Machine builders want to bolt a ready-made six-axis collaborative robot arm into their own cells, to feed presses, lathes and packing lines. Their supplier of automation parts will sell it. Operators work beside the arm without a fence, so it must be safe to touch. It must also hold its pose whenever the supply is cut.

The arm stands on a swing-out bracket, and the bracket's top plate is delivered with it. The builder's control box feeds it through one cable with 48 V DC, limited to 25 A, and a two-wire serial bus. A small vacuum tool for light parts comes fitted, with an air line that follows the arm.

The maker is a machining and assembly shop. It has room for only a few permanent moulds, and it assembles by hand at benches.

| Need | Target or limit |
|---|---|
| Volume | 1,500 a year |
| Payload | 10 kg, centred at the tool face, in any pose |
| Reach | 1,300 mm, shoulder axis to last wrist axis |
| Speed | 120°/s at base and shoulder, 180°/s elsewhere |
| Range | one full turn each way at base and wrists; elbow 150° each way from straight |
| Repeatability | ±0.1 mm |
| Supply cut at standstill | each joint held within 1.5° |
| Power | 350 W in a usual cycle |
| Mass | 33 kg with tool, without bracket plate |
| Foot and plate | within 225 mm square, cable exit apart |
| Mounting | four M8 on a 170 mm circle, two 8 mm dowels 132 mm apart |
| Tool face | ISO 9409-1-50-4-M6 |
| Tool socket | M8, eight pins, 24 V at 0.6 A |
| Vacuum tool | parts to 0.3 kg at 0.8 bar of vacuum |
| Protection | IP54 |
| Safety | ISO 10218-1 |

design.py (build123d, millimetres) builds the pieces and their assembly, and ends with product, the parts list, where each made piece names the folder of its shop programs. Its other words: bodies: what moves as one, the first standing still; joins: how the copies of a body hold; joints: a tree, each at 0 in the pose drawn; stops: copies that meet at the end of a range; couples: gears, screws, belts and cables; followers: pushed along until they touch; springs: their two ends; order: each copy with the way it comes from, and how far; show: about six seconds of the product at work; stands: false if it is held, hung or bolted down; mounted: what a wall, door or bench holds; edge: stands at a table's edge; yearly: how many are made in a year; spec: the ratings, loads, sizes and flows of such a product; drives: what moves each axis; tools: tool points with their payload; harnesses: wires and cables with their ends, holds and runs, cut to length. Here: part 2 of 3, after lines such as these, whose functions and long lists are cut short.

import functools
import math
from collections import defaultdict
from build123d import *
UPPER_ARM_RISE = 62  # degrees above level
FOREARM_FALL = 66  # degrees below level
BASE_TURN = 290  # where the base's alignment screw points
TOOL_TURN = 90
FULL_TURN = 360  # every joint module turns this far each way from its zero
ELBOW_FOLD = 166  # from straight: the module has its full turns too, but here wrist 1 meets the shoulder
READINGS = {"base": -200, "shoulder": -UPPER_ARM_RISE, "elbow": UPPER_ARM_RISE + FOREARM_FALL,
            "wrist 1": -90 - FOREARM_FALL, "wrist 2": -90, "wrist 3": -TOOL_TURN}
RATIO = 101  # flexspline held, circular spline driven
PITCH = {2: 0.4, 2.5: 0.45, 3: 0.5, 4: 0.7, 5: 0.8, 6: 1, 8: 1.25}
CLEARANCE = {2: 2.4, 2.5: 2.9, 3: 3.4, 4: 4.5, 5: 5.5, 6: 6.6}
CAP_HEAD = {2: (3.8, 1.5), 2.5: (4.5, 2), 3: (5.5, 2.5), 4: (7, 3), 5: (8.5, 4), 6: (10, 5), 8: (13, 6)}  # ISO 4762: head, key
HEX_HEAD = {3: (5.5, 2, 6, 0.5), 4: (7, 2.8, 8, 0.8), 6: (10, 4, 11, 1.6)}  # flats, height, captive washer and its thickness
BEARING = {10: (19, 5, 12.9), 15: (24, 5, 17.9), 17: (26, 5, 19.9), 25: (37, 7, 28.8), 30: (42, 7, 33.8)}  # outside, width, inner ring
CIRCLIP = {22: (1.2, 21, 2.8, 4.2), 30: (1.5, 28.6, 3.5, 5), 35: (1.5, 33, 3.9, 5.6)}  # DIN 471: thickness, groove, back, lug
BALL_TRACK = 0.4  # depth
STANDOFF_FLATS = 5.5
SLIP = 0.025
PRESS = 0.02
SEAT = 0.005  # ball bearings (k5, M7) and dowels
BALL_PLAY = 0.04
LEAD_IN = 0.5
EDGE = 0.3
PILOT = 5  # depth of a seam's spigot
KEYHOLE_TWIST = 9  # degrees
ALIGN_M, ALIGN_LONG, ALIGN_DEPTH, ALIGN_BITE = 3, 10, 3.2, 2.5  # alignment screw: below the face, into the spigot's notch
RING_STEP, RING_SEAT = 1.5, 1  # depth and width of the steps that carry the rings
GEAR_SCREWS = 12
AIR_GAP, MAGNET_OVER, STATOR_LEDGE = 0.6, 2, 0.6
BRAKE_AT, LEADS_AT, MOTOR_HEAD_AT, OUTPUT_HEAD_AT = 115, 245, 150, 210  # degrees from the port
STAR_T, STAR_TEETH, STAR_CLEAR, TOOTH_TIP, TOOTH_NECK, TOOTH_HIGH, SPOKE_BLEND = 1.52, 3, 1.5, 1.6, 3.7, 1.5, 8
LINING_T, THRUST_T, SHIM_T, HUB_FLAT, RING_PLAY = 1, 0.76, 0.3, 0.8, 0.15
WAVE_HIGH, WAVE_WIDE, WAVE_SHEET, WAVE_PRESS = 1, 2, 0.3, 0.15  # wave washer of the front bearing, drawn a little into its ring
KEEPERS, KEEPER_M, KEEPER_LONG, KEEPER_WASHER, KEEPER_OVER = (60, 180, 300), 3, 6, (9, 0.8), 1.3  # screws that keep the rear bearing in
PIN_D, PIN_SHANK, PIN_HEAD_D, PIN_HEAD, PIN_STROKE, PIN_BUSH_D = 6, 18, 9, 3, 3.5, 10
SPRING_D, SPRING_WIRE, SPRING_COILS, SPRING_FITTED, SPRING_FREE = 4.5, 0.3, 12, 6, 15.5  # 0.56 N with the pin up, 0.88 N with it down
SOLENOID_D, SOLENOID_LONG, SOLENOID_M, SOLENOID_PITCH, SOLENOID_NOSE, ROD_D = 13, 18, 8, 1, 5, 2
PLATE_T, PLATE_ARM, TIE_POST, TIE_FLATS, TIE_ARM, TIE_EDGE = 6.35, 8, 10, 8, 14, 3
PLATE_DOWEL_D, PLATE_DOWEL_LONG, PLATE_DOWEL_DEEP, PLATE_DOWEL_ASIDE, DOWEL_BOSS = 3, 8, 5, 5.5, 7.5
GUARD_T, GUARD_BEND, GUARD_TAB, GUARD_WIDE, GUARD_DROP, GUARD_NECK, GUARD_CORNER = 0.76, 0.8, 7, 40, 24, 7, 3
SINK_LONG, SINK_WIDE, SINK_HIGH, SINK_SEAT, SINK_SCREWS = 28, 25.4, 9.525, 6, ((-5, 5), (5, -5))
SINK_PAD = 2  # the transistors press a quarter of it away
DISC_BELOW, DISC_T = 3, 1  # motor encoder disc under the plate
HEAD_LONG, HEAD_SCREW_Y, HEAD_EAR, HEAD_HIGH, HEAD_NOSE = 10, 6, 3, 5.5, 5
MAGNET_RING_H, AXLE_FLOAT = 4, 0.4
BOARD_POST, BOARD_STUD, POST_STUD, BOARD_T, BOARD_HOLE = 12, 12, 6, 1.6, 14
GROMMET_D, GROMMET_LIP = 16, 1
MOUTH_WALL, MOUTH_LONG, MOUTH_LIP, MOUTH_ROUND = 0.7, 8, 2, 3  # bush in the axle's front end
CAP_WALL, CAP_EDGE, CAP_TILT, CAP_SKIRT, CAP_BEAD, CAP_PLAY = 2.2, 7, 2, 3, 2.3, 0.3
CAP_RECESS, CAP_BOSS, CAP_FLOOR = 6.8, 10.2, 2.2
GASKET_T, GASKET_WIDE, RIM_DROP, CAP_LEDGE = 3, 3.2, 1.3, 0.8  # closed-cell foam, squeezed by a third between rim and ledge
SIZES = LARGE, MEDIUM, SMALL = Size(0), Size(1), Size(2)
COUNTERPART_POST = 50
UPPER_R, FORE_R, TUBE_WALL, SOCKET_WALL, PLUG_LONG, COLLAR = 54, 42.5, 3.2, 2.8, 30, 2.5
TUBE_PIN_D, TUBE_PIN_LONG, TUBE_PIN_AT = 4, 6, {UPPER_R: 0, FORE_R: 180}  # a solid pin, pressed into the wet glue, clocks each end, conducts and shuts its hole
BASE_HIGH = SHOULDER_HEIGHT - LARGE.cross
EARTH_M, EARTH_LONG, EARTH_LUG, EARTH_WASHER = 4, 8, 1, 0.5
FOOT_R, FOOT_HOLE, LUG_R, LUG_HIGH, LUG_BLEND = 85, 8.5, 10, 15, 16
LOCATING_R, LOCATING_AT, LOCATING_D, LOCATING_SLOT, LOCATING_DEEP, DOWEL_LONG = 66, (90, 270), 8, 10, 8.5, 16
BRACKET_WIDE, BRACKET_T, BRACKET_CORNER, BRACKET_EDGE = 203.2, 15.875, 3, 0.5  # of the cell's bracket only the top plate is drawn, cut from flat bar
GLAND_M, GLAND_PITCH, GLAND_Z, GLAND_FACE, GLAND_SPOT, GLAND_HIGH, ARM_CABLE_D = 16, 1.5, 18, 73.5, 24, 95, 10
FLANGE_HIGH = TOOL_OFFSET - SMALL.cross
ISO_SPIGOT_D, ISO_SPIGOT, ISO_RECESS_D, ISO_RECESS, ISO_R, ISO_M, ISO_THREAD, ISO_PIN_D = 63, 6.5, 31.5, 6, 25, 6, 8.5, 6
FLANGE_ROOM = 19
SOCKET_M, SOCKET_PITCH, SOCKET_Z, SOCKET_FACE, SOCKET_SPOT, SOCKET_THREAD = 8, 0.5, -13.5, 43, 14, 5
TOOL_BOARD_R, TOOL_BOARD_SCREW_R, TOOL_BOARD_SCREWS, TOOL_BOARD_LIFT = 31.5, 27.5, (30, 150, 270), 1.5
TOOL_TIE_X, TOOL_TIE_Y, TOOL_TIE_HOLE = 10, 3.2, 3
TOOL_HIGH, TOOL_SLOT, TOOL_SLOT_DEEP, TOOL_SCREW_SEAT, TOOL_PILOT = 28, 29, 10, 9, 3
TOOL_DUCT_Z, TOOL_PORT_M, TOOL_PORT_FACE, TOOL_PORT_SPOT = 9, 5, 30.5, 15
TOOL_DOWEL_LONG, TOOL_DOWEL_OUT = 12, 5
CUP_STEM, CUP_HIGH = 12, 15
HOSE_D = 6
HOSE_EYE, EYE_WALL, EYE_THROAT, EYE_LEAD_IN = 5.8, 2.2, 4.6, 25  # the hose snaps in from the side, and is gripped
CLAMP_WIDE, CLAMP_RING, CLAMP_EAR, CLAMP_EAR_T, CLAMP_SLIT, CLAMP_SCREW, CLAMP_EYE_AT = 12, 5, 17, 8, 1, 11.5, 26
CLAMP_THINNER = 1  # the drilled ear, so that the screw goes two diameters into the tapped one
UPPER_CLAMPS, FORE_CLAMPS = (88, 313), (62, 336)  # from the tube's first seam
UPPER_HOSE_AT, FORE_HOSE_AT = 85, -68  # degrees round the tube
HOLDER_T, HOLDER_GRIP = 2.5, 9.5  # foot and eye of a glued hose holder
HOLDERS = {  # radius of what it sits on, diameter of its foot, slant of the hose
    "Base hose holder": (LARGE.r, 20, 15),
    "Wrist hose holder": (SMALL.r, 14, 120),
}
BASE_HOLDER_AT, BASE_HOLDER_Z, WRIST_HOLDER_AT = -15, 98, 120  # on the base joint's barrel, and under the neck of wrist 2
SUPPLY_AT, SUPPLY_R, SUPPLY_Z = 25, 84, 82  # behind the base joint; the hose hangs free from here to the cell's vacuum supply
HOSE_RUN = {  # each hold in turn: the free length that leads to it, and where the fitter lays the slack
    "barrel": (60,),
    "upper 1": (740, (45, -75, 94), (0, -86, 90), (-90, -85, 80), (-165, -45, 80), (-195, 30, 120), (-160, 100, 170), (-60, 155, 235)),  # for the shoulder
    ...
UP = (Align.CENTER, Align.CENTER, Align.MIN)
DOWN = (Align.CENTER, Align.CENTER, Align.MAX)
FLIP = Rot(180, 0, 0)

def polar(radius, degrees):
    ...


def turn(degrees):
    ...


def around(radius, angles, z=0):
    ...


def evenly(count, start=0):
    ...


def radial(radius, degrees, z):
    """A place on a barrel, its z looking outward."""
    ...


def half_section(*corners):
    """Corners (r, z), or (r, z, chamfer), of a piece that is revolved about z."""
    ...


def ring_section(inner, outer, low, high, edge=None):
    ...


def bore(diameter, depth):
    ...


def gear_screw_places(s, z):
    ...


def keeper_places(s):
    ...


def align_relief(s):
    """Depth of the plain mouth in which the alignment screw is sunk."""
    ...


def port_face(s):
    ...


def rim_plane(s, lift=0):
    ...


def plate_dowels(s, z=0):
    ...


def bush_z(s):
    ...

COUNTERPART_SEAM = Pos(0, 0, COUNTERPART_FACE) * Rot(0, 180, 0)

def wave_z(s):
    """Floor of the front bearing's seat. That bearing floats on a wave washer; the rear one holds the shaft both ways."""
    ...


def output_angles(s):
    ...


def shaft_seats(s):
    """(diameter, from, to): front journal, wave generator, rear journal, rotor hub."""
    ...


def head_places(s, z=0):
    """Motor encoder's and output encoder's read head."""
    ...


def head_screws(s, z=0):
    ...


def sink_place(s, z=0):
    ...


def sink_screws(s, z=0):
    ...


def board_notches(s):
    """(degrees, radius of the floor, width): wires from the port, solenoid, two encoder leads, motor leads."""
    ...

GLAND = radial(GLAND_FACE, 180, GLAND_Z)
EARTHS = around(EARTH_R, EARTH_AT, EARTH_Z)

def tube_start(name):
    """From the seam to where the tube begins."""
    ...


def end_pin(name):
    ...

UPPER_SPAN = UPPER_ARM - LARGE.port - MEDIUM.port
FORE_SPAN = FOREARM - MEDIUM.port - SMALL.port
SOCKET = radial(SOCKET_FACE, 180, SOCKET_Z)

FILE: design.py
def make_suction_block():
    """z = 0 lies on the tool face. The hose comes in at the side, well behind the cup; a dowel enters the ISO 9409-1 pin hole."""
    with BuildPart() as block:
        pilot = ISO_RECESS_D / 2 - 2 * SLIP
        revolve(half_section((0, -TOOL_PILOT), (pilot, -TOOL_PILOT, LEAD_IN), (pilot, 0), (ISO_SPIGOT_D / 2, 0, LEAD_IN),
                             (ISO_SPIGOT_D / 2, TOOL_HIGH, 1), (0, TOOL_HIGH)), Axis.Z)
        with Locations((0, 0, TOOL_HIGH)):
            Box(ISO_SPIGOT_D, TOOL_SLOT, TOOL_SLOT_DEEP, align=DOWN, mode=Mode.SUBTRACT)
            with Locations(*around(ISO_R, evenly(4, 45))):
                bore(CAP_HEAD[ISO_M][0] + 0.5, TOOL_HIGH - TOOL_SCREW_SEAT)
                bore(CLEARANCE[ISO_M], TOOL_HIGH)
        with Locations(CUP_PORT):
            bore(TOOL_PORT_M, 6)
            bore(TOOL_PORT_M - PITCH[TOOL_PORT_M], CUP_PORT.position.Z - TOOL_DUCT_Z + 3)
            with Locations((ISO_R, 0)):
                bore(ISO_PIN_D - 2 * SEAT, TOOL_HIGH)
        with Locations(HOSE_PORT):
            Cylinder(TOOL_PORT_SPOT / 2, 5, align=UP, mode=Mode.SUBTRACT)
            bore(TOOL_PORT_M, 7)
            bore(TOOL_PORT_M - PITCH[TOOL_PORT_M], 8.5)
            bore(3, TOOL_PORT_FACE)
    return block.part


CUP_PORT = Pos(0, 0, TOOL_HIGH - TOOL_SLOT_DEEP)
HOSE_PORT = radial(TOOL_PORT_FACE, 180, TOOL_DUCT_Z)


def hose_r(tube_r):
    return tube_r + CLAMP_RING / 2 + HOSE_D / 2


def clamp_ear(tube_r, side):
    """The outer face of an ear, at its screw."""
    return Pos(side * (tube_r + CLAMP_SCREW), CLAMP_SLIT / 2 + CLAMP_EAR_T - CLAMP_THINNER * (side < 0), CLAMP_WIDE / 2) * Rot(-90, 0, 0)


def hose_eye():
    """An eye that opens toward +x."""
    throat = math.sqrt(HOSE_EYE ** 2 - EYE_THROAT ** 2) / 2
    mouth = EYE_THROAT / 2 + HOSE_D * math.tan(math.radians(EYE_LEAD_IN))
    Circle(HOSE_D / 2 + EYE_WALL)
    Circle(HOSE_EYE / 2, mode=Mode.SUBTRACT)
    Polygon((throat, EYE_THROAT / 2), (throat, -EYE_THROAT / 2), (throat + HOSE_D, -mouth), (throat + HOSE_D, mouth), align=None, mode=Mode.SUBTRACT)


def make_clamp_half(tube_r):
    """Two of these close round a tube: one ear is drilled, the other tapped, and the open eye grips the hose."""
    with BuildPart() as half:
        with BuildSketch():
            Circle(tube_r + CLAMP_RING)
            for side in (-1, 1):
                with Locations((side * (tube_r + CLAMP_EAR) / 2, 0)):
                    RectangleRounded(tube_r + CLAMP_EAR, 2 * clamp_ear(tube_r, side).position.Y, 1.5)
            with Locations(*around(hose_r(tube_r), [CLAMP_EYE_AT])):
                hose_eye()
            Circle(tube_r, mode=Mode.SUBTRACT)
            split(bisect_by=Plane.ZX.offset(CLAMP_SLIT / 2))
        extrude(amount=CLAMP_WIDE)
        for side, hole in ((-1, CLEARANCE[4]), (1, 4)):
            with Locations(clamp_ear(tube_r, side)):
                bore(hole, CLAMP_EAR_T)
    return half.part


# ---------------------------------------------------------------- bought: gear unit and motor, in the joint's frame
def gear_screw_holes(s):
    with Locations(*around(s.gear_screw_r, evenly(GEAR_SCREWS, s.gear_screw_turn), s.seat)):
        bore(s.gear_m + 0.5, s.gear_long)


def make_flexspline(s):
    low, diaphragm = s.seat - s.brim, s.seat - s.brim + 0.6
    with BuildPart() as hat:
        revolve(half_section((s.pitch_r - 0.6, s.gear_z + 1), (s.pitch_r, s.gear_z + 1), (s.pitch_r, low), (s.gear_r, low), (s.gear_r, s.seat, LEAD_IN),
                             (s.race_r + 1, s.seat), (s.race_r + 1, diaphragm), (s.pitch_r - 0.6, diaphragm)), Axis.Z)
        gear_screw_holes(s)
    return hat.part


def make_circular_spline(s):
    with BuildPart() as spline:
        revolve(ring_section(s.pitch_r + 0.1, s.spline_r, s.gear_z, s.race_z, LEAD_IN), Axis.Z)
        with Locations(*around(s.output_screw_r, output_angles(s), s.race_z)):
            bore(s.gear_m + 0.5, s.spline_h)
    return spline.part


def make_wave_generator(s):
    seat, _, end = shaft_seats(s)[1]
    inner, outer = seat / 2 - PRESS, s.pitch_r - 0.7
    with BuildPart() as cam:
        revolve(half_section((inner, s.gear_z + 1), (outer, s.gear_z + 1, EDGE), (outer, s.race_z, EDGE), (inner + 4, s.race_z), (inner + 4, end),
                             (inner, end, EDGE)), Axis.Z)
    return cam.part


def make_roller_outer_ring(s):
    front = s.race_z + 1
    with BuildPart() as ring:
        revolve(half_section((s.race_r + 2, front), (s.gear_r, front, LEAD_IN), (s.gear_r, s.seat - s.brim), (s.race_r + 0.1, s.seat - s.brim),
                             (s.race_r + 0.1, front + 3), (s.race_r + 2, front + 3)), Axis.Z)
        gear_screw_holes(s)
    return ring.part


def output_thread(s):
    return s.output_screw - PILOT + s.gear_m - s.race_z + 2


def make_roller_inner_ring(s):
    with BuildPart() as ring:
        revolve(ring_section(s.pitch_r + 1.5, s.race_r, s.race_z, s.seat - s.brim - 1, EDGE), Axis.Z)
        with Locations(*[p * FLIP for p in around(s.output_screw_r, output_angles(s), s.race_z)]):
            bore(s.gear_m, output_thread(s))
    return ring.part


def make_output_seal(s):
    front = s.race_z + 1
    with BuildPart() as seal:
        revolve(half_section((s.race_r + 0.6, front), (s.race_r + 2, front), (s.race_r + 2, front + 3), (s.race_r + 1.4, front + 3),
                             (s.race_r + 1.3, front + 0.8), (s.race_r + 0.3, front + 2.6), (s.race_r - 0.3, front + 2.2)), Axis.Z)  # the lip is drawn free
    return seal.part


def make_stator(s):
    with BuildPart() as stack:
        revolve(ring_section(s.stator_bore / 2, s.stator_d / 2, s.stack_z, s.deck), Axis.Z)
        with Locations(*around(s.stator_bore / 2, evenly(18), s.stack_z)):
            Box(2.4, 1.2, s.stack, align=UP, mode=Mode.SUBTRACT)  # slot mouths
    return stack.part


def winding_radii(s):
    return s.stator_bore / 2 + 1.3, s.stator_d / 2 - s.winding_rim


def make_windings(s):
    with BuildPart() as windings:
        for low in (s.stack_z - s.winding, s.deck):
            revolve(ring_section(*winding_radii(s), low, low + s.winding, 1), Axis.Z)
    return windings.part


def make_rotor(s):
    outer, low, high = s.stator_bore / 2 - AIR_GAP, s.stack_z - MAGNET_OVER, s.deck + MAGNET_OVER
    with BuildPart() as rotor:
        revolve(half_section((s.rotor_bore / 2, low), (outer, low), (outer, high), (s.rotor_bore / 2, high, EDGE)), Axis.Z)
        with Locations(*around(outer, evenly(20), low)):
            Box(3, 0.5, high - low, align=UP, mode=Mode.SUBTRACT)  # between the magnets
    return rotor.part


# ---------------------------------------------------------------- bought: bearings, brake, encoders
def ball_row(bore_d, play=0):
    _, width, ring = BEARING[bore_d]
    low, high, tip = width / 4 - play, 3 * width / 4 + play, ring / 2 + BALL_TRACK + play
    return (ring / 2 + play, low), (tip, low), (tip, high), (ring / 2 + play, high)


def make_outer_ring(bore_d):
    outside, width, ring = BEARING[bore_d]
    inner = ring / 2 + BALL_PLAY
    with BuildPart() as outer:
        revolve(half_section((inner, 0), (outside / 2, 0, EDGE), (outside / 2, width, EDGE), (inner, width), *ball_row(bore_d, BALL_PLAY)[::-1]), Axis.Z)
    return outer.part


def make_inner_ring(bore_d):
    _, width, ring = BEARING[bore_d]
    with BuildPart() as inner:
        revolve(half_section((bore_d / 2, 0, EDGE), (ring / 2, 0), *ball_row(bore_d), (ring / 2, width), (bore_d / 2, width, EDGE)), Axis.Z)
    return inner.part


def make_wave_washer(s):
    wave, outer = (WAVE_HIGH + WAVE_PRESS - WAVE_SHEET) / 2, BEARING[s.journal][0] / 2 - 0.5
    edges = [Edge.make_spline([(*polar(r, a), wave + wave * math.cos(math.radians(3 * a))) for a in evenly(36)], periodic=True)
             for r in (outer - WAVE_WIDE, outer)]
    with BuildPart() as washer:
        extrude(Face.make_surface_from_curves(*edges), amount=WAVE_SHEET, dir=(0, 0, 1))
    return washer.part


def make_circlip(s):
    thick, groove, back, lug = CIRCLIP[s.star_seat]
    with BuildPart() as clip:
        with BuildSketch():
            with Locations((0, 0.2 * back)):
                Circle(groove / 2 + 0.8 * back)
            Rectangle(12, groove / 2 + lug, align=(Align.CENTER, Align.MAX))
            Circle(groove / 2 + lug, mode=Mode.INTERSECT)
            Circle(groove / 2, mode=Mode.SUBTRACT)
            Rectangle(4, groove, align=(Align.CENTER, Align.MAX), mode=Mode.SUBTRACT)
            with Locations(*[(x, -math.sqrt((groove / 2 + lug - 2) ** 2 - x ** 2)) for x in (-4, 4)]):
                Circle(1, mode=Mode.SUBTRACT)  # for the pliers
        extrude(amount=thick)
    return clip.part


def make_friction_washer(s):
    return make_washer(s.star_seat + 0.2, s.lining_d, LINING_T)


def make_shim(s):
    return make_washer(s.star_seat + 0.1, s.shim_d, SHIM_T)


def make_gap_pad():
    with BuildPart() as pad:
        Box(SINK_LONG, SINK_WIDE, SINK_PAD, align=UP)
    return pad.part


def make_solenoid():
    r = SOLENOID_D / 2
    with BuildPart() as case:
        revolve(half_section((ROD_D / 2 + 0.1, -SOLENOID_NOSE), (SOLENOID_M / 2, -SOLENOID_NOSE, LEAD_IN), (SOLENOID_M / 2, 0), (r, 0), (r, SOLENOID_LONG, LEAD_IN),
                             (1.6, SOLENOID_LONG), (1.6, SOLENOID_LONG - 1.5), (3.1, SOLENOID_LONG - 1.5), (3.1, 4), (ROD_D / 2 + 0.1, 4)), Axis.Z)
    return case.part


def rod_long(s):
    """From the solenoid's shoulder to the brake pin's head."""
    return s.plate_top - s.pin_z - PIN_HEAD


def make_plunger(s):
    """Pulled in, as with the power on. Its tail is the release button."""
    tip, back = -rod_long(s), SOLENOID_LONG - 1.5 - PIN_STROKE
    with BuildPart() as plunger:
        revolve(half_section((0, tip), (ROD_D / 2, tip, 0.2), (ROD_D / 2, 4), (3, 4), (3, back), (1.5, back), (1.5, SOLENOID_LONG + 0.5, EDGE),
                             (0, SOLENOID_LONG + 0.5)), Axis.Z)
    return plunger.part


def make_encoder_disc(s):
    with BuildPart() as disc:
        revolve(ring_section(s.star_seat / 2 - 1, s.head_r + 8, 0, DISC_T, 0.2), Axis.Z)
    return disc.part


def make_encoder_ring(s):
    inner, nose, outer = s.axle_seat / 2, BEARING[s.axle_seat][2] / 2 - 0.1, s.head_r - 0.6
    with BuildPart() as ring:
        revolve(half_section((inner, 0, EDGE), (nose, 0), (nose, 0.7), (outer, 0.7), (outer, MAGNET_RING_H), (inner, MAGNET_RING_H)), Axis.Z)
    return ring.part


def make_magnetic_head():
    with BuildPart() as head:
        Box(HEAD_LONG, 7.6, HEAD_HIGH, align=UP)
        with BuildSketch():
            SlotCenterToCenter(2 * HEAD_SCREW_Y, 5, rotation=90)
            with Locations((0, -HEAD_SCREW_Y), (0, HEAD_SCREW_Y)):
                Circle(CLEARANCE[2] / 2, mode=Mode.SUBTRACT)
        extrude(amount=HEAD_EAR)
    return head.part


def make_optical_head():
    with BuildPart() as head:
        add(make_magnetic_head())
        Cylinder(HEAD_NOSE / 2, PLATE_T + DISC_BELOW - DISC_T - 1, align=DOWN)  # looks through the plate at the disc
    return head.part


# ---------------------------------------------------------------- bought: fasteners and fittings
def hexagon(flats, z):
    with BuildSketch(Plane.XY.offset(z)) as six:
        RegularPolygon(flats / 2, 6, major_radius=False, rotation=30)
    return six.sketch


def make_cap_screw(m, long):
    head, key = CAP_HEAD[m]
    with BuildPart() as screw:
        revolve(half_section((0, -long), (m / 2, -long, 0.12 * m), (m / 2, 0), (head / 2, 0), (head / 2, m, 0.1 * m), (0, m)), Axis.Z)
        extrude(hexagon(key, m), -0.55 * m, mode=Mode.SUBTRACT)
    return screw.part


def make_seam_screw(s):
    flats, high, washer, thick = HEX_HEAD[s.seam_m]
    with BuildPart() as screw:
        tip = thick - s.seam_screw
        revolve(half_section((0, tip), (s.seam_m / 2, tip, 0.12 * s.seam_m), (s.seam_m / 2, 0), (washer / 2, 0), (washer / 2, thick), (0, thick)), Axis.Z)
        extrude(hexagon(flats, thick), high)
    return screw.part


def make_keeper_screw():
    washer, thick = KEEPER_WASHER
    with BuildPart() as screw:
        Cylinder(washer / 2, thick, align=UP)
        with Locations((0, 0, thick)):
            add(make_cap_screw(KEEPER_M, KEEPER_LONG))
    return screw.part


def make_button_screw():
    """ISO 7380 M3 x 8."""
    with BuildPart() as screw:
        with BuildSketch(Plane.XZ):
            with BuildLine():
                Polyline((1.15, 1.65), (0, 1.65), (0, -8), (1.15, -8), (1.5, -7.65), (1.5, 0), (2.85, 0), (2.85, 0.25))
                RadiusArc((1.15, 1.65), (2.85, 0.25), 3)
            make_face()
        revolve(axis=Axis.Z)
        extrude(hexagon(2, 1.65), -1.1, mode=Mode.SUBTRACT)
    return screw.part


def make_set_screw(m, long):
    with BuildPart() as screw:
        revolve(half_section((0, -long), (m / 2, -long, 0.15 * m), (m / 2, 0, 0.08 * m), (0, 0)), Axis.Z)
        extrude(hexagon(m / 2, 0), -2, mode=Mode.SUBTRACT)
    return screw.part


def make_standoff(long, stud=POST_STUD, flats=STANDOFF_FLATS):
    with BuildPart() as standoff:
        extrude(hexagon(flats, 0), long)
        revolve(half_section((0, -stud), (1.5, -stud, EDGE), (1.5, 0), (0, 0)), Axis.Z)
        with Locations((0, 0, long)):
            bore(3, POST_STUD + 1)
    return standoff.part


def make_washer(inside, outside, thick):
    with BuildPart() as washer:
        revolve(ring_section(inside / 2, outside / 2, 0, thick), Axis.Z)
    return washer.part


def make_toothed_washer():
    """DIN 6797 A 4.3, drawn pressed flat."""
    with BuildPart() as washer:
        add(make_washer(4.3, 8, EARTH_WASHER))
        with PolarLocations(4, 8):
            Box(2, 1.2, EARTH_WASHER, align=UP, mode=Mode.SUBTRACT)
    return washer.part


def make_dowel(diameter, long):
    end = min(diameter / 10, LEAD_IN)
    with BuildPart() as dowel:
        revolve(half_section((0, 0), (diameter / 2, 0, end), (diameter / 2, long, end), (0, long)), Axis.Z)
    return dowel.part


def make_pin_bush(s):
    """DIN 179 A; z = 0 is its lower end."""
    with BuildPart() as bush:
        revolve(ring_section(PIN_D / 2, PIN_BUSH_D / 2, 0, s.pin_bush, EDGE), Axis.Z)
    return bush.part


def make_mouth_bush(s):
    """z = 0 lies on the axle's front end. The wires turn on its bell mouth."""
    outer = s.axle_bore / 2
    inner = outer - MOUTH_WALL
    rim = inner + MOUTH_ROUND + 1
    with BuildPart() as bush:
        revolve(half_section((inner, -MOUTH_LIP), (rim, -MOUTH_LIP, LEAD_IN), (rim, 0), (outer, 0), (outer, MOUTH_LONG, EDGE), (inner, MOUTH_LONG, 0.2)), Axis.Z)
        fillet(bush.faces().sort_by(Axis.Z)[0].inner_wires()[0].edges(), MOUTH_ROUND)
    return bush.part


def make_grommet(s):
    """Slit, so that it goes round the plugged wires. It holds them on the axis, and off the board's edge."""
    inner, groove, outer, top = s.grommet_bore / 2, BOARD_HOLE / 2, GROMMET_D / 2, BOARD_T + GROMMET_LIP
    with BuildPart() as grommet:
        revolve(half_section((inner, -GROMMET_LIP, EDGE), (outer, -GROMMET_LIP, LEAD_IN), (outer, 0), (groove, 0), (groove, BOARD_T), (outer, BOARD_T),
                             (outer, top, LEAD_IN), (inner, top, 1.5)), Axis.Z, 358)
    return grommet.part


def make_gland():
    with BuildPart() as gland:
        revolve(half_section((0, -6), (GLAND_M / 2, -6, 1), (GLAND_M / 2, 0), (9, 0), (9, 8), (10.3, 8), (10.3, 22), (8, GLAND_HIGH, 1), (0, GLAND_HIGH)), Axis.Z)
        extrude(hexagon(20, 0), 5)
        extrude(hexagon(21, 8), 10)
        Hole(ARM_CABLE_D / 2)
    return gland.part


def make_tool_socket():
    with BuildPart() as socket:
        revolve(half_section((0, -SOCKET_THREAD), (SOCKET_M / 2, -SOCKET_THREAD, EDGE), (SOCKET_M / 2, 9, EDGE), (2.9, 9), (2.9, 7), (0, 7)), Axis.Z)
        extrude(hexagon(10, 0), 4)
        with Locations(Pos(0, 0, 7), *around(1.8, evenly(7), 7)):
            bore(0.7, 3)
    return socket.part


def make_cup_fitting():
    """z = 0 is the shoulder that the cup sits on."""
    with BuildPart() as fitting:
        tip = -CUP_STEM - 4.5
        revolve(half_section((0, tip), (2.5, tip, EDGE), (2.5, 0), (2.25, 0), (2.25, 4), (2.9, 4), (2.25, 5.5), (0, 5.5)), Axis.Z)
        extrude(hexagon(8, -CUP_STEM), CUP_STEM)
        Hole(1.1)
    return fitting.part


def make_suction_cup():
    with BuildPart() as cup:
        revolve(half_section((2.25, 0), (6, 0), (6, 9), (10, CUP_HIGH), (9.2, CUP_HIGH), (4, 11), (1.5, 11), (1.5, 5.5), (2.25, 5.5), (2.9, 4), (2.25, 4)), Axis.Z)
    return cup.part


def make_hose_fitting():
    with BuildPart() as fitting:
        revolve(half_section((0, -4), (2.5, -4, EDGE), (2.5, 0), (5.9, 0), (5.9, 16.5, LEAD_IN), (4, 16.5), (4, 17.5), (5.5, 17.5), (5.5, 19), (0, 19)), Axis.Z)
        extrude(hexagon(12, 0), 4)
        Hole(1.25)
        with Locations((0, 0, 19)):
            bore(HOSE_D, 17)
    return fitting.part


def holder_eye(name):
    """The middle of a holder's eye; the hose runs along -y toward the tool."""
    radius, _, slant = HOLDERS[name]
    return Pos(radius + HOLDER_T + HOSE_D / 2, 0, 0) * Rot(-slant, 0, 0)


def make_hose_holder(name):
    """Its round foot is bent to the barrel."""
    radius, foot, _ = HOLDERS[name]
    with BuildPart() as holder:
        with BuildSketch(Plane.YZ):
            Circle(foot / 2)
        extrude(amount=2 * radius)
        Cylinder(radius + HOLDER_T, 2 * foot, rotation=(0, 0, 180), mode=Mode.INTERSECT)
        Cylinder(radius, 2 * foot, rotation=(0, 0, 180), mode=Mode.SUBTRACT)
        with BuildSketch(Plane(holder_eye(name) * Rot(90, 0, 0))):
            hose_eye()
        extrude(amount=HOLDER_GRIP / 2, both=True)
    return holder.part


# ---------------------------------------------------------------- where everything stands
def by_port(face, s):
    """The frame of a housing whose port is the given seam face."""
    return face * port_face(s).inverse()


MOUNT = Pos(0, 0, BRACKET_T)
BASE = MOUNT * turn(BASE_TURN)
BASE_SEAM = BASE * Pos(0, 0, BASE_HIGH)
JOINT_1 = MOUNT * Pos(0, 0, BASE_HIGH) * turn(90)
JOINT_2 = JOINT_1 * port_face(LARGE) * turn(90 - UPPER_ARM_RISE)
UPPER = JOINT_2 * port_face(LARGE)
JOINT_3 = by_port(UPPER * Pos(0, 0, UPPER_SPAN) * FLIP, MEDIUM)
ELBOW_SEAM = JOINT_3 * turn(UPPER_ARM_RISE + FOREARM_FALL)
COUNTERPART = ELBOW_SEAM * COUNTERPART_SEAM.inverse()
FORE = COUNTERPART * port_face(MEDIUM)
JOINT_4 = by_port(FORE * Pos(0, 0, FORE_SPAN) * FLIP, SMALL)
JOINT_5 = by_port(JOINT_4 * turn(FOREARM_FALL), SMALL)
JOINT_6 = by_port(JOINT_5 * turn(90), SMALL)
FLANGE = JOINT_6 * turn(TOOL_TURN)

TOOL = FLANGE * Pos(0, 0, -FLANGE_HIGH) * Rot(0, 180, 0)
BASE_HOLDER = MOUNT * turn(BASE_HOLDER_AT) * Pos(0, 0, BASE_HOLDER_Z)
WRIST_HOLDER = JOINT_5 * port_face(SMALL) * turn(WRIST_HOLDER_AT) * Pos(0, 0, -HOLDERS["Wrist hose holder"][1] / 2)

LINKS = ("base", "shoulder link", "upper arm", "forearm", "wrist 1 link", "wrist 2 link", "tool link")
AXES = {  # size, housing's frame, output seam, the housing's link, the output's link
    "base": (LARGE, JOINT_1, BASE_SEAM, LINKS[1], LINKS[0]),
    "shoulder": (LARGE, JOINT_2, JOINT_1 * port_face(LARGE), LINKS[2], LINKS[1]),
    "elbow": (MEDIUM, JOINT_3, ELBOW_SEAM, LINKS[2], LINKS[3]),
    "wrist 1": (SMALL, JOINT_4, JOINT_5 * port_face(SMALL), LINKS[3], LINKS[4]),
    "wrist 2": (SMALL, JOINT_5, JOINT_6 * port_face(SMALL), LINKS[4], LINKS[5]),
    "wrist 3": (SMALL, JOINT_6, FLANGE, LINKS[5], LINKS[6]),
}

PLACES, BODIES = defaultdict(list), defaultdict(list, {link: [] for link in LINKS})
JOINS, JOINTS, COUPLES, FOLLOWERS, DRIVES, STOPS, SPRINGS, ORDER = [], [], [], [], [], [], [], []


def point(frame, x=0, y=0, z=0):
    return [round(v, 3) for v in (frame * Pos(x, y, z)).position]


def heading(frame, x=0, y=0, z=0):
    return [round(v, 6) for v in (frame * Pos(x, y, z)).position - frame.position]


def fit(piece, body, frame, *places):
    """Adds copies of a piece to a body, at places in a frame, and gives their names."""
    names = []
    for place in places or [Pos()]:
        PLACES[piece].append(frame * place)
        names.append(f"{piece}-{len(PLACES[piece])}")
    BODIES[body] += names
    return names


def step(copies, frame, side, travel):
    return {"put": copies, "from": heading(frame, z=side), "travel": travel}


def at_z(z):
    return Pos(0, 0, z)


def fit_bearing(name, frame, z, outer_body, inner_body):
    return fit(f"{name} outer ring", outer_body, frame, at_z(z)) + fit(f"{name} inner ring", inner_body, frame, at_z(z))


def build_joint(axis):
    """One complete drive, built aside as a group. Gives the copies that its wires reach."""
    s, frame, seam, case, output = AXES[axis]
    n, far = s.name, s.top + 20
    rotor_body, brake_body, plunger_body, clutch = (f"{axis} {part}" for part in ("rotor", "brake", "plunger", "slip clutch"))
    front, rear = (lambda copies: step(copies, frame, -1, far)), (lambda copies: step(copies, frame, 1, far))
    brake = frame * turn(BRAKE_AT) * Pos(s.pin_r, 0, 0)

    housing = fit(f"{n} housing", case, frame)
    inserts = fit("Plate dowel", case, frame, *plate_dowels(s, s.plate_z - PLATE_DOWEL_DEEP))
    if s.pin_bush:
        inserts += fit("Brake bush", case, brake, at_z(bush_z(s)))
    stator = fit(f"{n} stator", case, frame) + fit(f"{n} windings", case, frame)
    rear_bearing = fit_bearing(f"{n} shaft bearing", frame, s.seat, case, rotor_body)
    keepers = fit("Bearing screw", case, frame, *keeper_places(s))
    shaft = fit(f"{n} motor shaft", rotor_body, frame)
    generator, spline = fit(f"{n} wave generator", rotor_body, frame), fit(f"{n} circular spline", output, seam)
    gear = (fit(f"{n} flexspline", case, frame) + fit(f"{n} roller outer ring", case, frame) + fit(f"{n} output seal", case, frame)
            + fit(f"{n} roller inner ring", output, seam) + spline + generator)
    gear_screws = fit(f"{n} gear screw", case, frame, *gear_screw_places(s, s.race_z + 1))

    flange, axle = fit(f"{n} output flange", output, seam), fit(f"{n} axle", output, seam)
    washer, mouth = fit(f"{n} wave washer", output, seam, at_z(wave_z(s))), fit(f"{n} mouth bush", output, seam, at_z(-PILOT))
    front_bearing = fit_bearing(f"{n} shaft bearing", frame, s.gear_z - BEARING[s.journal][1], output, rotor_body)
    output_screws = fit(f"{n} output screw", output, seam, *[p * FLIP for p in around(s.output_screw_r, output_angles(s), s.gear_m + EDGE - PILOT)])

    hub, rotor = fit(f"{n} rotor hub", rotor_body, frame), fit(f"{n} rotor", rotor_body, frame)
    star = fit(f"{n} star wheel", clutch, frame, turn(BRAKE_AT) * at_z(s.star_z))
    linings = fit(f"{n} friction washer", rotor_body, frame, at_z(s.star_z - LINING_T), at_z(s.star_z + STAR_T))
    thrust = fit(f"{n} thrust ring", rotor_body, frame, at_z(s.clutch_z))
    cone = fit(f"{n} disc spring", rotor_body, frame, at_z(s.clutch_z + THRUST_T - s.clutch_press / 2))
    shim = fit(f"{n} shim", rotor_body, frame, at_z(s.shim_z))
    circlip = fit(f"{n} circlip", rotor_body, frame, at_z(s.clip_z))
    disc = fit(f"{n} encoder disc", rotor_body, frame, at_z(s.disc_z))

    spring, pin = fit("Brake spring", case, brake, at_z(s.pin_floor)), fit("Brake pin", brake_body, brake, at_z(s.pin_z))
    plate = fit(f"{n} mounting plate", case, frame, at_z(s.plate_z))
    axle_bearing = fit_bearing(f"{n} axle bearing", frame, s.plate_top - BEARING[s.axle_seat][1], case, output)
    solenoid = fit(f"{n} solenoid", case, brake, at_z(s.plate_top)) + fit(f"{n} plunger", plunger_body, brake, at_z(s.plate_top))
    optical, magnetic = (fit(name, case, frame, place) for name, place in zip(("Optical read head", "Magnetic read head"), head_places(s, s.plate_top)))
    screws = fit("Read head screw", case, frame, *head_screws(s, s.plate_top + HEAD_EAR))
    guard, tie_post = (fit(name, case, frame, Pos(s.tie_r, 0, s.plate_top + z)) for name, z in (("Wire guard", 0), ("Tie post", GUARD_T)))
    cooling = []
    if s.sink_at:
        block, pad = (fit(name, case, frame, sink_place(s, s.plate_top + z)) for name, z in (("Heat block", 0), ("Gap pad", SINK_HIGH)))
        cooling = [rear(block), rear(fit("Heat block screw", case, frame, *sink_screws(s, s.plate_top + SINK_SEAT))), rear(pad)]
        JOINS.append([*pad, *block, "glue"])
    board_posts = fit("Board standoff", case, frame, *around(s.post_r, s.posts, s.plate_top))
    ring = fit(f"{n} encoder ring", output, seam, at_z(s.plate_top))
    guide = fit(f"{n} wire guide", output, seam, at_z(s.plate_top + MAGNET_RING_H))
    board = fit(f"{n} drive board", case, frame, at_z(s.board_z))
    cap_posts = fit(f"{n} cap standoff", case, frame, *around(s.post_r, s.posts, s.board_z + BOARD_T))

    ORDER.extend([
        {"group": f"{axis} output", "steps": [{"put": flange}, rear(axle), front(mouth), rear(washer)]},
        {"group": f"{axis} hub", "steps": [{"put": hub}, front(rotor), *[rear([one]) for one in (linings[0], *star, linings[1], *thrust, *cone, *shim, *circlip)]]},
        {"group": f"{axis} plate", "steps": [{"put": plate}, rear(solenoid), rear(optical + magnetic + guard), rear(screws + tie_post)]},
        {"group": f"{axis} joint", "steps": [
            {"put": housing}, rear(inserts), rear(stator), front(rear_bearing), front(keepers), front(shaft), rear([f"@{axis} hub"]), front(gear), front(gear_screws),
            front(front_bearing), front([f"@{axis} output"]), front(output_screws), rear(disc), rear(spring), rear(pin), rear([f"@{axis} plate"]),
            rear(axle_bearing), rear(board_posts), rear(ring), rear(guide), *cooling, rear(board), rear(cap_posts)]}])
    JOINS.extend([a, b, "press"] for a, b in (
        (rear_bearing[0], housing[0]), (rear_bearing[1], shaft[0]), (front_bearing[1], shaft[0]), (generator[0], shaft[0]), (hub[0], shaft[0]),
        (axle[0], flange[0]), (mouth[0], axle[0]), *((insert, housing[0]) for insert in inserts)))
    JOINS.extend([a[0], b[0], "glue"] for a, b in ((stator, housing), (rotor, hub), (disc, hub)))

    inner, outer = sorted((case, output), key=LINKS.index)
    limit = ELBOW_FOLD if axis == "elbow" else FULL_TURN
    line = {"at": point(frame, z=s.race_z), "axis": heading(frame, z=-1 if s is SMALL else 1)}
    lift = {"type": "slide", "on": case, "axis": heading(frame, z=1), "range": [0, PIN_STROKE]}
    JOINTS.extend([
        {"name": axis, "type": "hinge", "on": inner, "moves": outer, **line, "range": [-limit - READINGS[axis], limit - READINGS[axis]]},
        {"name": rotor_body, "type": "hinge", "on": case, "moves": rotor_body, **line},
        {"name": clutch, "type": "hinge", "on": rotor_body, "moves": clutch, **line, "at": point(frame, z=s.star_z), "holds_by": linings[1:] + star},
        {"name": plunger_body, "moves": plunger_body, "at": point(brake, z=s.plate_top), **lift},
        {"name": brake_body, "moves": brake_body, "at": point(brake, z=s.pin_z), **lift}])
    COUPLES.append({"follows": rotor_body, "drive": axis, "ratio": RATIO if case == inner else -RATIO, "between": generator + spline, "unit": True})
    DRIVES.append({"joint": axis, "by": stator[:1] + rotor, "rated": s.rated, "peak": s.peak, "speed": s.speed, "brake": True})
    STOPS.extend({"joint": plunger_body, "at": end, "between": solenoid[::-1]} for end in (0, PIN_STROKE))
    FOLLOWERS.append({"joint": brake_body, "between": pin + solenoid[1:], "toward": 1})
    SPRINGS.append({"copy": spring[0], "from": [case, point(brake, z=s.pin_floor)], "to": [brake_body, point(brake, z=s.pin_floor + SPRING_FITTED)]})
    return {"board": board[0], "post": tie_post[0], "cap posts": dict(zip(s.posts, cap_posts)),
            "windings": stator[1], "solenoid": solenoid[0], "optical": optical[0], "magnetic": magnetic[0]}


def close_seam(s, face, body, coming, side, turning=None):
    """The screws are started in the tapped face, their heads pass the keyholes, the parts twist home, and the rings cover the gap.

    side: 1 if the flange is brought to the tapped face, -1 if the tapped face is brought to the flange. turning: the link of the housing beyond the gap.
    """
    screws = step(fit(f"{s.name} seam screw", body, face, *around(s.seam_r, s.seam_angles, s.lip)), face, 1, 30)
    (ORDER if side > 0 else next(group for group in ORDER if group.get("group") == coming)["steps"]).append(screws)
    ORDER.append({**step([f"@{coming}"], face, side, 40), "turn": {"at": point(face), "axis": heading(face, z=1), "angle": -side * KEYHOLE_TWIST}})
    key = face * radial(s.r - align_relief(s), 0, -ALIGN_DEPTH)
    ORDER.append(step(fit("Alignment screw", body, key), key, 1, 25))
    if turning:
        rings = [fit(f"{s.name} {kind} ring", turning, face, at_z(s.lip - RING_SEAT + 0.3)) for kind in ("slide", "flat")]
    else:
        rings = [fit(f"{s.name} tube ring", body, face, at_z(0.1))]
    ORDER.extend({"put": ring, "in_place": "opened"} for ring in rings)  # only the slide ring is split; a rubber ring waits on the barrel and is slid over


def build_tube(name, body, frame, span, first, last):
    pipe = fit(name, body, frame, at_z(tube_start(first)))
    steps = [{"put": pipe}]
    for piece, seam in ((first, frame), (last, frame * at_z(span) * FLIP)):
        hole = seam * end_pin(piece)
        end, pin = fit(piece, body, seam), fit("Tube pin", body, hole, at_z(-0.1 - TUBE_PIN_LONG))
        JOINS.extend([[*end, *pipe, "glue"], [*pin, *pipe, "press"]])
        steps += [step(end, seam, -1, 50), step(pin, hole, 1, 15)]
    ORDER.append({"group": name.lower(), "steps": steps})


def close_clamps(name, body, frame, tube_r, stations):
    for z in stations:
        places = [frame * turn(a - CLAMP_EYE_AT) * at_z(z - CLAMP_WIDE / 2) for a in (0, 180)]
        for place in places:
            half = fit(f"{name} clamp half", body, place)
            ORDER.append(step(half, place * clamp_ear(tube_r, -1), 1, 2 * tube_r))
            JOINS.append([half[0], f"{name} tube-1", "clamp"])
        ORDER.extend(step(fit("Clamp screw", body, ear), ear, 1, 25) for ear in (place * clamp_ear(tube_r, -1) for place in places))


def close_cap(s, frame, body):
    ORDER.extend(step(copies, frame, 1, 70) for copies in (
        fit(f"{s.name} cap gasket", body, frame, rim_plane(s, -RIM_DROP).location), fit(f"{s.name} cap", body, frame),
        fit("Cap screw", body, frame, *around(s.post_r, s.posts, s.post_top + CAP_FLOOR))))


def build_arm():
    base, link_1, upper, fore, link_4, link_5, hand = LINKS
    build_tube("Upper tube", upper, UPPER, UPPER_SPAN, "Shoulder tube end", "Elbow tube end")
    build_tube("Forearm tube", fore, FORE, FORE_SPAN, "Counterpart tube end", "Wrist tube end")
    posts = around(MEDIUM.post_r, MEDIUM.posts, MEDIUM.post_top - COUNTERPART_POST)
    ORDER.append({"group": "counterpart", "steps": [
        {"put": fit("Elbow counterpart", fore, COUNTERPART)}, step(fit("Counterpart standoff", fore, COUNTERPART, *posts), COUNTERPART, 1, 80)]})
    board_z = TOOL_BOARD_LIFT - FLANGE_ROOM
    ORDER.append({"group": "tool flange", "steps": [
        {"put": fit("Tool flange", hand, FLANGE)}, step(fit("Tool socket", hand, FLANGE * SOCKET), FLANGE * SOCKET, 1, 20),
        step(fit("Tool board spacer", hand, FLANGE, *around(TOOL_BOARD_SCREW_R, TOOL_BOARD_SCREWS, -FLANGE_ROOM)), FLANGE, 1, 30),
        step(fit("Tool board", hand, FLANGE, at_z(board_z)), FLANGE, 1, 30),
        step(fit("Tool board screw", hand, FLANGE, *around(TOOL_BOARD_SCREW_R, TOOL_BOARD_SCREWS, board_z + BOARD_T)), FLANGE, 1, 30)]})

    bracket, dowels = fit("Bracket plate", base, BASE), fit("Dowel", base, BASE, *around(LOCATING_R, LOCATING_AT, LOCATING_DEEP - 2 - DOWEL_LONG))
    JOINS.extend([dowel, bracket[0], "press"] for dowel in dowels)
    ORDER.extend([{"put": bracket}, step(dowels, BASE, 1, 20), step(fit("Base", base, BASE), BASE, 1, 20),
                  step(fit("Cable gland", base, BASE * GLAND), BASE * GLAND, 1, 20),
                  step(fit("Toothed washer", base, BASE, *EARTHS), BASE, 1, 40),
                  step(fit("Earth screw", base, BASE * at_z(EARTH_WASHER + EARTH_LUG), *EARTHS), BASE, 1, 40),
                  step(fit("Foot washer", base, BASE, *around(FOOT_R, evenly(4, 45), LUG_HIGH)), BASE, 1, 40),
                  step(fit("Foot screw", base, BASE, *around(FOOT_R, evenly(4, 45), LUG_HIGH + 1.6)), BASE, 1, 60)])
    close_seam(LARGE, BASE_SEAM, base, "base joint", 1, link_1)
    close_seam(LARGE, JOINT_1 * port_face(LARGE), link_1, "shoulder joint", 1, upper)
    close_seam(LARGE, UPPER, upper, "upper tube", 1)
    close_seam(MEDIUM, JOINT_3 * port_face(MEDIUM), upper, "elbow joint", -1)
    close_seam(MEDIUM, ELBOW_SEAM, fore, "counterpart", -1, upper)
    close_seam(MEDIUM, FORE, fore, "forearm tube", 1)
    close_seam(SMALL, JOINT_4 * port_face(SMALL), fore, "wrist 1 joint", -1)
    close_seam(SMALL, JOINT_5 * port_face(SMALL), link_4, "wrist 2 joint", -1, fore)
    close_seam(SMALL, JOINT_6 * port_face(SMALL), link_5, "wrist 3 joint", -1, link_4)
    close_seam(SMALL, FLANGE, hand, "tool flange", -1, link_5)
    for axis, (s, frame, _, case, _) in AXES.items():
        WIRED[axis]["grommet"], = grommet = fit(f"{s.name} grommet", case, frame, at_z(s.board_z))
        ORDER.append(step(grommet, frame, 1, 20))
        close_cap(s, frame, case)
    close_cap(MEDIUM, COUNTERPART, fore)

    block, dowel, cup = fit("Suction block", hand, TOOL), fit("Tool dowel", hand, TOOL, Pos(ISO_R, 0, -TOOL_DOWEL_OUT)), TOOL * CUP_PORT * at_z(CUP_STEM)
    JOINS.append([*dowel, *block, "press"])
    ORDER.extend([
        {"group": "suction tool", "steps": [{"put": block}, step(dowel, TOOL, -1, 15)]}, step(["@suction tool"], TOOL, 1, 10),
        step(fit("Tool screw", hand, TOOL, *around(ISO_R, evenly(4, 45), TOOL_SCREW_SEAT)), TOOL, 1, 40),
        step(fit("Cup fitting", hand, cup) + fit("Suction cup", hand, cup), TOOL, 1, 20),
        step(fit("Hose fitting", hand, TOOL * HOSE_PORT), TOOL * HOSE_PORT, 1, 15)])
    for name, body, place, housing in (("Base hose holder", link_1, BASE_HOLDER, "Large housing-1"), ("Wrist hose holder", link_4, WRIST_HOLDER, "Small housing-2")):
        holder = fit(name, body, place)
        JOINS.append([*holder, housing, "glue"])
        ORDER.append({"put": holder, "from": heading(place, x=1), "travel": 15})
    close_clamps("Upper", upper, UPPER * turn(UPPER_HOSE_AT), UPPER_R, UPPER_CLAMPS)
    close_clamps("Forearm", fore, FORE * turn(FORE_HOSE_AT), FORE_R, FORE_CLAMPS)


WIRED = {axis: build_joint(axis) for axis in AXES}
build_arm()

# ---------------------------------------------------------------- wiring
# 48 V from the control box, which is left out: two 600 W supplies, limited to 25 A, with a brake chopper. The arm takes 350 W in a usual cycle,
#   and the controller plans its moves within 960 W (20 A); a large motor at rated torque and top speed takes 15 A, the elbow's 10.2, a wrist's 2.8.
#   The arm cable brings supply, RS-485 bus, earth wire and screen. Supply and bus go from board to board through the hollow axles and the tubes:
#   two pairs as far as the elbow, then one pair behind a slow fuse on each board. The plugs are Micro-Fit+, 13 A a contact.
#   In every stretch the bus is a twisted pair of its own, without a jacket, of 15 mm lay, which is opened for 10 mm at a plug.
#   There are no slip rings: loose fine-stranded wires take the turns, and lie straight with the joint at zero. They are free from the tie before the joint,
#   over the bush in the axle's mouth, through axle and grommet, and round a loop under the cap to a tie on a standoff: about 1220 degrees a metre
#   in the large joints, where the wire bears 1710, and at most 2120 in the wrists, where it bears 2990.
#   At the elbow they turn between the grommet, which grips them, and a tie in the counterpart.
# On each drive board, by step-down converters: 12 V for the gate drivers; 3.3 V 0.25 A for two processors, encoders and bus.
#   J1, J2 supply and bus. J3 motor, from a bridge of six transistors with three Kelvin-sensed shunts. J5 motor encoder. J6 output encoder.
#   J4 brake solenoid, behind its own 0.5 A fuse: 48 V for 0.2 s (1.2 N with the coil at 100 C, against 0.64 N of spring and weight), then held by pulses of 40%.
#   The second processor reads currents and encoders by itself and answers on the bus; without its consent the bridge is off and the brake is on.
#   Pull-downs keep both so while the 3.3 V is missing.
# On the tool board: 0, 12 or 24 V 0.6 A for the M8 socket, with two outputs, two digital and two analogue inputs; a 3.3 V converter of its own.
# Stop: the emergency stop on the pendant slows the arm, then opens the 48 V in the control box; the solenoids let go, and springs lift the pins
#   into the star wheels.
TOOL_PINS = ("AI2", "AI3", "DI1", "DI0", "+24V", "DO1", "DO0", "GND")  # M8, pins 1 to 8
TOOL_COLOURS = ("white", "brown", "green", "yellow", "grey", "pink", "blue", "red")
CHAIN_COLOURS = {"+48V": "red", "GND": "black", "BUS_A": "white", "BUS_B": "blue"}
LEAD_LENGTHS = {"motor": (71, 58, 52), "brake": (22, 22, 22), "encoder": (59, 46, 38)}  # by joint size
FROM_J1, FROM_J2 = 19, (80, 18, 46)  # to the nearest hold; the latter by joint size
OVER_BOARD = 4.8  # from a board's underside to the wires that lie on its parts
LEADS_UNDER = 4.25  # the motor's leads leave the winding this far under the star wheel
BUS_WIRE = "AWG26 PTFE flex twisted pair"
CONTACT, TOOL_CONTACT = {"amps": 13, "mm2": 1.5}, {"amps": 3, "mm2": 0.34}  # Micro-Fit+, and CLIK-Mate of 2 mm pitch
HARNESSES = []


def chain_pins(pairs):
    return (*["+48V"] * pairs, "BUS_A", *["GND"] * pairs, "BUS_B")


def wire_joint(axis):
    """Motor, solenoid and read heads come with leads, which rise through notches in the board."""
    (s, frame, *_), on = AXES[axis], WIRED[axis]
    above = s.board_z + BOARD_T

    def at(degrees, radius, z):
        return point(frame * turn(degrees), radius, 0, z)

    def leads(name, unit, place, pitch, ref, way, wires):
        HARNESSES.append({
            "name": f"{axis.capitalize()} {name} leads", "after": on["board"],
            "ends": {"unit": {"on": on[unit], "by": "lead", "at": point(place), "out": heading(place, z=1), "row": heading(place, y=1), "pitch": pitch},
                     "board": {"board": on["board"], "ref": ref}},
            "runs": [{"via": ["unit", LEAD_LENGTHS[name.split()[-1]][SIZES.index(s)], *way, "board"], "dressed": bool(way)}],
            "wires": [[net, f"unit.{k}", f"board.{k}", kind, amps] for k, (net, kind, amps) in enumerate(wires, 1)]})

    leads("motor", "windings", frame * radial(winding_radii(s)[1], LEADS_AT, s.star_z - LEADS_UNDER) * turn(180), 3, "J3",
          [at(LEADS_AT, s.board_r - 3, z) for z in (s.deck + 1, s.board_z - 2)],  # dressed down, clear of the star wheel
          [(f"MOTOR_{phase}", f"{s.motor_wire} PTFE {colour}", s.motor_amps) for phase, colour in zip("WVU", ("black", "white", "red"))])
    leads("brake", "solenoid", frame * turn(BRAKE_AT) * Pos(s.pin_r, -4.5, s.plate_top + SOLENOID_LONG) * turn(90), 1.2, "J4", [],
          [("BRAKE_48V", "AWG28 PTFE red", 0.25), ("BRAKE", "AWG28 PTFE black", 0.25)])
    for name, unit, ref, head, notch, lines in (("motor encoder", "optical", "J5", MOTOR_HEAD_AT, board_notches(s)[2][0], ("ENC_A", "ENC_B")),
                                                ("output encoder", "magnetic", "J6", OUTPUT_HEAD_AT, board_notches(s)[3][0], ("SSI_CLOCK", "SSI_DATA"))):
        leads(name, unit, frame * radial(s.head_r + HEAD_LONG, head, s.plate_top + HEAD_HIGH / 2), 1, ref,
              [at(notch, s.board_r - 3.5, s.board_z), at((head + notch) / 2, s.board_r - 8, above + 12)],
              [(net, f"AWG30 PTFE {colour}", 0.03) for net, colour in zip(("+3V3", "GND", *lines), ("red", "black", "yellow", "green"))])


def through_axle(axis):
    """From under the board to the mouth of the output flange."""
    s, frame, *_ = AXES[axis]
    return [point(frame, z=z) for z in (s.plate_top, s.seat, 0)]


def beside_post(axis, z):
    s, frame, *_ = AXES[axis]
    return point(frame, s.tie_r + TIE_FLATS, 0, s.plate_top + z)


def past_guard(axis):
    return beside_post(axis, -GUARD_NECK)


def tie(axis):
    return {"tie": WIRED[axis]["post"], "at": beside_post(axis, TIE_POST / 2), "along": heading(AXES[axis][1], z=1)}


def grip(axis):
    s, frame, *_ = AXES[axis]
    return {"by": WIRED[axis]["grommet"], "at": point(frame, z=s.board_z), "along": heading(frame, z=1), "after": WIRED[axis]["grommet"]}


def by_loop_post(axis, out, aside, up):
    """A place over the board: out toward the loop's standoff, and aside toward the port."""
    s, frame, *_ = AXES[axis]
    return point(frame * turn(s.loop_post), out, aside if s.loop_post > 180 else -aside, s.board_z + up)


def loop_tie(axis):
    (s, frame, *_), on = AXES[axis], WIRED[axis]
    return {"tie": on["cap posts"][s.loop_post], "at": by_loop_post(axis, *s.loop_at), "along": heading(frame, z=1), "after": on["grommet"]}


def to_loop(axis, end):
    """The run from J2 to the loop's tie, dressed round the grommet and along the board."""
    s = AXES[axis][0]
    way = (by_loop_post(axis, *at, OVER_BOARD) for at in ((GROMMET_D / 2, -GROMMET_D / 4), s.loop_at[:2]))
    return {"via": [end, FROM_J2[SIZES.index(s)], *way, "loop"], "dressed": True}


def round_loop(axis):
    """From the loop's tie, along under the cap, and down the axis to the mouth of the output flange."""
    s = AXES[axis][0]
    (out, aside, up), crown = s.loop_at, s.top - CAP_WALL - 0.7 * s.grommet_bore - s.board_z
    return [*(by_loop_post(axis, share * out, share * aside, crown) for share in (0.75, 0.25)), by_loop_post(axis, 0, 0, up - 2), *through_axle(axis)]


def socket(axis, ref, after=None):
    return {"board": WIRED[axis]["board"], "ref": ref, "fitted_in_place": ref == "J2" and (axis == "base" or AXES[axis][0] is SMALL),
            "keyed": "J1 and J2 are wired alike", "after": after or WIRED[axis]["board"], **CONTACT}


def chain_wires(pairs, gauge, amps, inlet="+48V"):
    """Supply and bus between two plugs, pin to pin. A single pair is fed through a fuse."""
    return [[f"FUSED_48V>{inlet}" if (net, pairs) == ("+48V", 1) else net, f"from.{k}", f"to.{k}",
             f"{BUS_WIRE if 'BUS' in net else gauge + ' PTFE flex'} {CHAIN_COLOURS[net]}", 0.05 if "BUS" in net else amps / pairs]
            for k, net in enumerate(chain_pins(pairs), 1)]


def loom(name, after, first, second, holds, wires, *runs):
    HARNESSES.append({"name": name, "after": after, "ends": {"from": first, "to": second}, "holds": holds, "runs": list(runs), "wires": wires})


def wire_arm():
    """A loom is tied into its joint on the bench, before the board. Its free end goes straight through the next axle as that seam closes."""
    entry, wires, lying = BASE * GLAND, chain_wires(2, "AWG16", LARGE.passes_on), ARM_CABLE_D / 2
    lugs = {name: {"on": f"Earth screw-{k}", "by": f"ring M{EARTH_M}", "at": point(BASE * place, z=EARTH_WASHER), "out": heading(BASE * place, x=-1), "row": [0, 0, 1]}
            for k, (name, place) in enumerate(zip(("earth", "screen"), EARTHS), 1)}
    HARNESSES.append({
        "name": "Arm cable", "after": "Earth screw-1",  # 6 m to the control box; its first stretch is drawn
        "ends": {"box": {"by": "open", "at": [-140, 105, lying], "out": [-0.7, 0.7, 0]}, "to": socket("base", "J2", "@base joint"),
                 "from": {"by": "strip", "at": point(entry, z=-24), "along": heading(entry, z=-1)}, **lugs},
        "holds": {"gland": {"by": "Cable gland-1", "at": point(entry, z=12), "along": heading(entry, z=-1)}, "loop": loop_tie("base")},
        "runs": [["box", 420, point(entry, z=GLAND_HIGH), [-125, 230, lying], [-170, 160, lying], "gland", 36, "from"],
                 ["from", 300, *round_loop("base")[::-1], "loop"], to_loop("base", "to"), ["from", 70, "earth"], ["from", 70, "screen"]],
        "cables": [{"kind": "5x1.5 + 2x0.14 twisted pair screened cable, white", "d": ARM_CABLE_D, "from": "box", "to": "from",
                    "cores": [*([net, pin[-1], pin[-1], CHAIN_COLOURS[net], amps] for net, pin, _, _, amps in wires),
                              ["PE", "7", "7", "green-yellow", 0], ["SCREEN", "8", "8", "grey", 0]]}],
        "wires": [*wires, ["PE", "from.7", "earth.1", "AWG16 PTFE green-yellow"], ["SCREEN", "from.8", "screen.1", "AWG20 PTFE grey"]]})
    loom("Shoulder loom", "@base plate", socket("base", "J1"), socket("shoulder", "J2", "@shoulder joint"), {"tie": tie("base"), "loop": loop_tie("shoulder")},
         wires, ["from", FROM_J1, "tie", 295, past_guard("base"), *round_loop("shoulder")[::-1], "loop"], to_loop("shoulder", "to"))
    over_board = JOINT_2 * turn(LARGE.posts[-1]) * Pos(LARGE.post_r, STANDOFF_FLATS, LARGE.board_z + 16)  # this tie is closed on the arm, so it lies in the open
    late_tie = {"tie": WIRED["shoulder"]["cap posts"][LARGE.posts[-1]], "at": point(over_board), "along": heading(over_board, z=1), "after": "@elbow joint"}
    loom("Upper arm loom", "@elbow plate", socket("shoulder", "J1", "@elbow joint"), socket("elbow", "J1"),
         {"first": late_tie, "last": tie("elbow")}, chain_wires(2, "AWG16", 19), ["from", 43, "first"],
         {"via": ["first", 630, beside_post("shoulder", 30), past_guard("shoulder"), point(UPPER, z=10), point(UPPER, z=UPPER_SPAN - 10), past_guard("elbow"), "last"], "cover": "twisted"},
         ["last", FROM_J1, "to"])
    by_post = COUNTERPART * turn(MEDIUM.posts[0]) * Pos(MEDIUM.tie_r, 0, MEDIUM.post_top - COUNTERPART_POST + 8)
    past_elbow = {"tie": "Counterpart standoff-1", "at": point(by_post), "along": heading(by_post, z=1), "after": "@wrist 1 joint"}
    loom("Forearm loom", "@wrist 1 plate", socket("elbow", "J2", "@wrist 1 joint"), socket("wrist 1", "J1"),
         {"grip": grip("elbow"), "first": past_elbow, "last": tie("wrist 1")}, chain_wires(1, "AWG18", MEDIUM.passes_on),
         ["from", FROM_J2[1], "grip", 212, *through_axle("elbow"), "first"],
         {"via": ["first", 580, point(by_post, -8, -16, 14), point(FORE), point(FORE, z=FORE_SPAN - 10), past_guard("wrist 1"), "last"], "cover": "twisted"},
         ["last", FROM_J1, "to"])
    for inner, outer, amps in (("wrist 1", "wrist 2", SMALL.passes_on), ("wrist 2", "wrist 3", 3.1)):
        loom(f"{outer.capitalize()} loom", f"@{outer} plate", socket(inner, "J2", f"@{outer} joint"), socket(outer, "J1"), {"loop": loop_tie(inner), "tie": tie(outer)},
             chain_wires(1, "AWG22", amps), to_loop(inner, "from"), ["loop", 184, *round_loop(inner), past_guard(outer), "tie", FROM_J1, "to"])
    on_board = {"tie": "Tool board-1", "at": point(FLANGE, TOOL_TIE_X, 0, TOOL_BOARD_LIFT - FLANGE_ROOM + BOARD_T + 1.5), "along": heading(FLANGE, x=1)}
    loom("Tool loom", "Tool board-1", socket("wrist 3", "J2", "@tool flange"), {"board": "Tool board-1", "ref": "J1", **TOOL_CONTACT},
         {"loop": loop_tie("wrist 3"), "tie": on_board}, chain_wires(1, "AWG22", 0.35, "INLET"),
         to_loop("wrist 3", "from"), ["loop", 170, *round_loop("wrist 3"), "tie", 5, "to"])
    back = FLANGE * SOCKET * at_z(-SOCKET_THREAD)
    contacts = {str(k): point(back * place) for k, place in enumerate([*around(1.8, evenly(7)), Pos()], 1)}
    loom("Tool socket leads", "Tool board-1", {"on": "Tool socket-1", "by": "lead", "at": point(back), "out": heading(back, z=-1), "pins": contacts},
         {"board": "Tool board-1", "ref": "J2", "fitted_in_place": True}, {},
         [[net, f"from.{k}", f"to.{k}", f"AWG28 PTFE {colour}", 0.6 if k > 4 else 0.01] for k, (net, colour) in enumerate(zip(TOOL_PINS, TOOL_COLOURS), 1)],
         ["from", 23, "to"])


def lay_hose():
    """Round the base joint, through the four clamps, to the suction block.

    A holder under the neck of wrist 2 parts the slack for wrist 1 from that for wrists 2 and 3, so that the hose reaches to the ends of their ranges.
    """
    holds = {f"{name.lower()} {k + 1}": {"by": f"{name} clamp half-{2 * k + 1}", "at": point(frame, hose_r(radius), 0, z), "along": heading(frame, z=1)}
             for name, frame, radius, stations in (("Upper", UPPER * turn(UPPER_HOSE_AT), UPPER_R, UPPER_CLAMPS), ("Forearm", FORE * turn(FORE_HOSE_AT), FORE_R, FORE_CLAMPS))
             for k, z in enumerate(stations)}
    for hold, name, place in (("barrel", "Base hose holder", BASE_HOLDER), ("neck", "Wrist hose holder", WRIST_HOLDER)):
        eye = place * holder_eye(name)
        holds[hold] = {"by": f"{name}-1", "at": point(eye), "along": heading(eye, y=-1)}
    run = [item for hold, (long, *way) in HOSE_RUN.items() for item in (long, *(point(MOUNT, *p) for p in way), hold)]
    supply = MOUNT * turn(SUPPLY_AT) * Pos(SUPPLY_R, 0, SUPPLY_Z) * Rot(-HOLDERS["Base hose holder"][2], 0, 0)
    HARNESSES.append({
        "name": "Vacuum hose",
        "holds": holds,
        "ends": {"supply": {"by": "open", "body": LINKS[1], "at": point(supply), "out": heading(supply, y=-1)},
                 "tool": {"on": "Hose fitting-1", "by": "fitting", "at": point(TOOL * HOSE_PORT, z=19), "out": heading(TOOL * HOSE_PORT, z=1)}},
        "runs": [["supply", *run]],
        "cables": [{"kind": "PU hose 6x4, black", "d": HOSE_D, "from": "supply", "to": "tool"}]})


for joint_name in AXES:
    wire_joint(joint_name)
wire_arm()
lay_hose()

# ---------------------------------------------------------------- list of pieces
# Screws in metal and the wire guides go in with threadlocker; alignment screws and air fittings with thread sealant; earth screws dry.
#   Cap screws and tie posts have a dry nylon patch instead: liquid threadlocker cracks the ABS caps and the polycarbonate guards.
# Each rotor hub is run in and tried at top speed before it is fitted. Its shim is chosen, 0.1 to 0.5 thick, so that the star wheel slips within 5% of
#   the torque given above: at least 340, 180 and 55 N m at the joint, and no more than the gear's peak. The linings are kept free of oil.
GREY, BLUE, ALUMINIUM = "#6b6864 paint", "#9fc4dc plastic", "anodised aluminium"


def made(material, finish, **more):
    return {"material": material, "finish": finish, **more}


def bought(name, material, finish, grams, **more):
    return {"bought": name, "material": material, "finish": finish, "grams": grams, **more}


def thread(male, m, start, end, place=Pos(), pitch=None):
    return {"male": male, "d": m, "pitch": pitch or PITCH[m], "from": point(place, z=start), "to": point(place, z=end)}
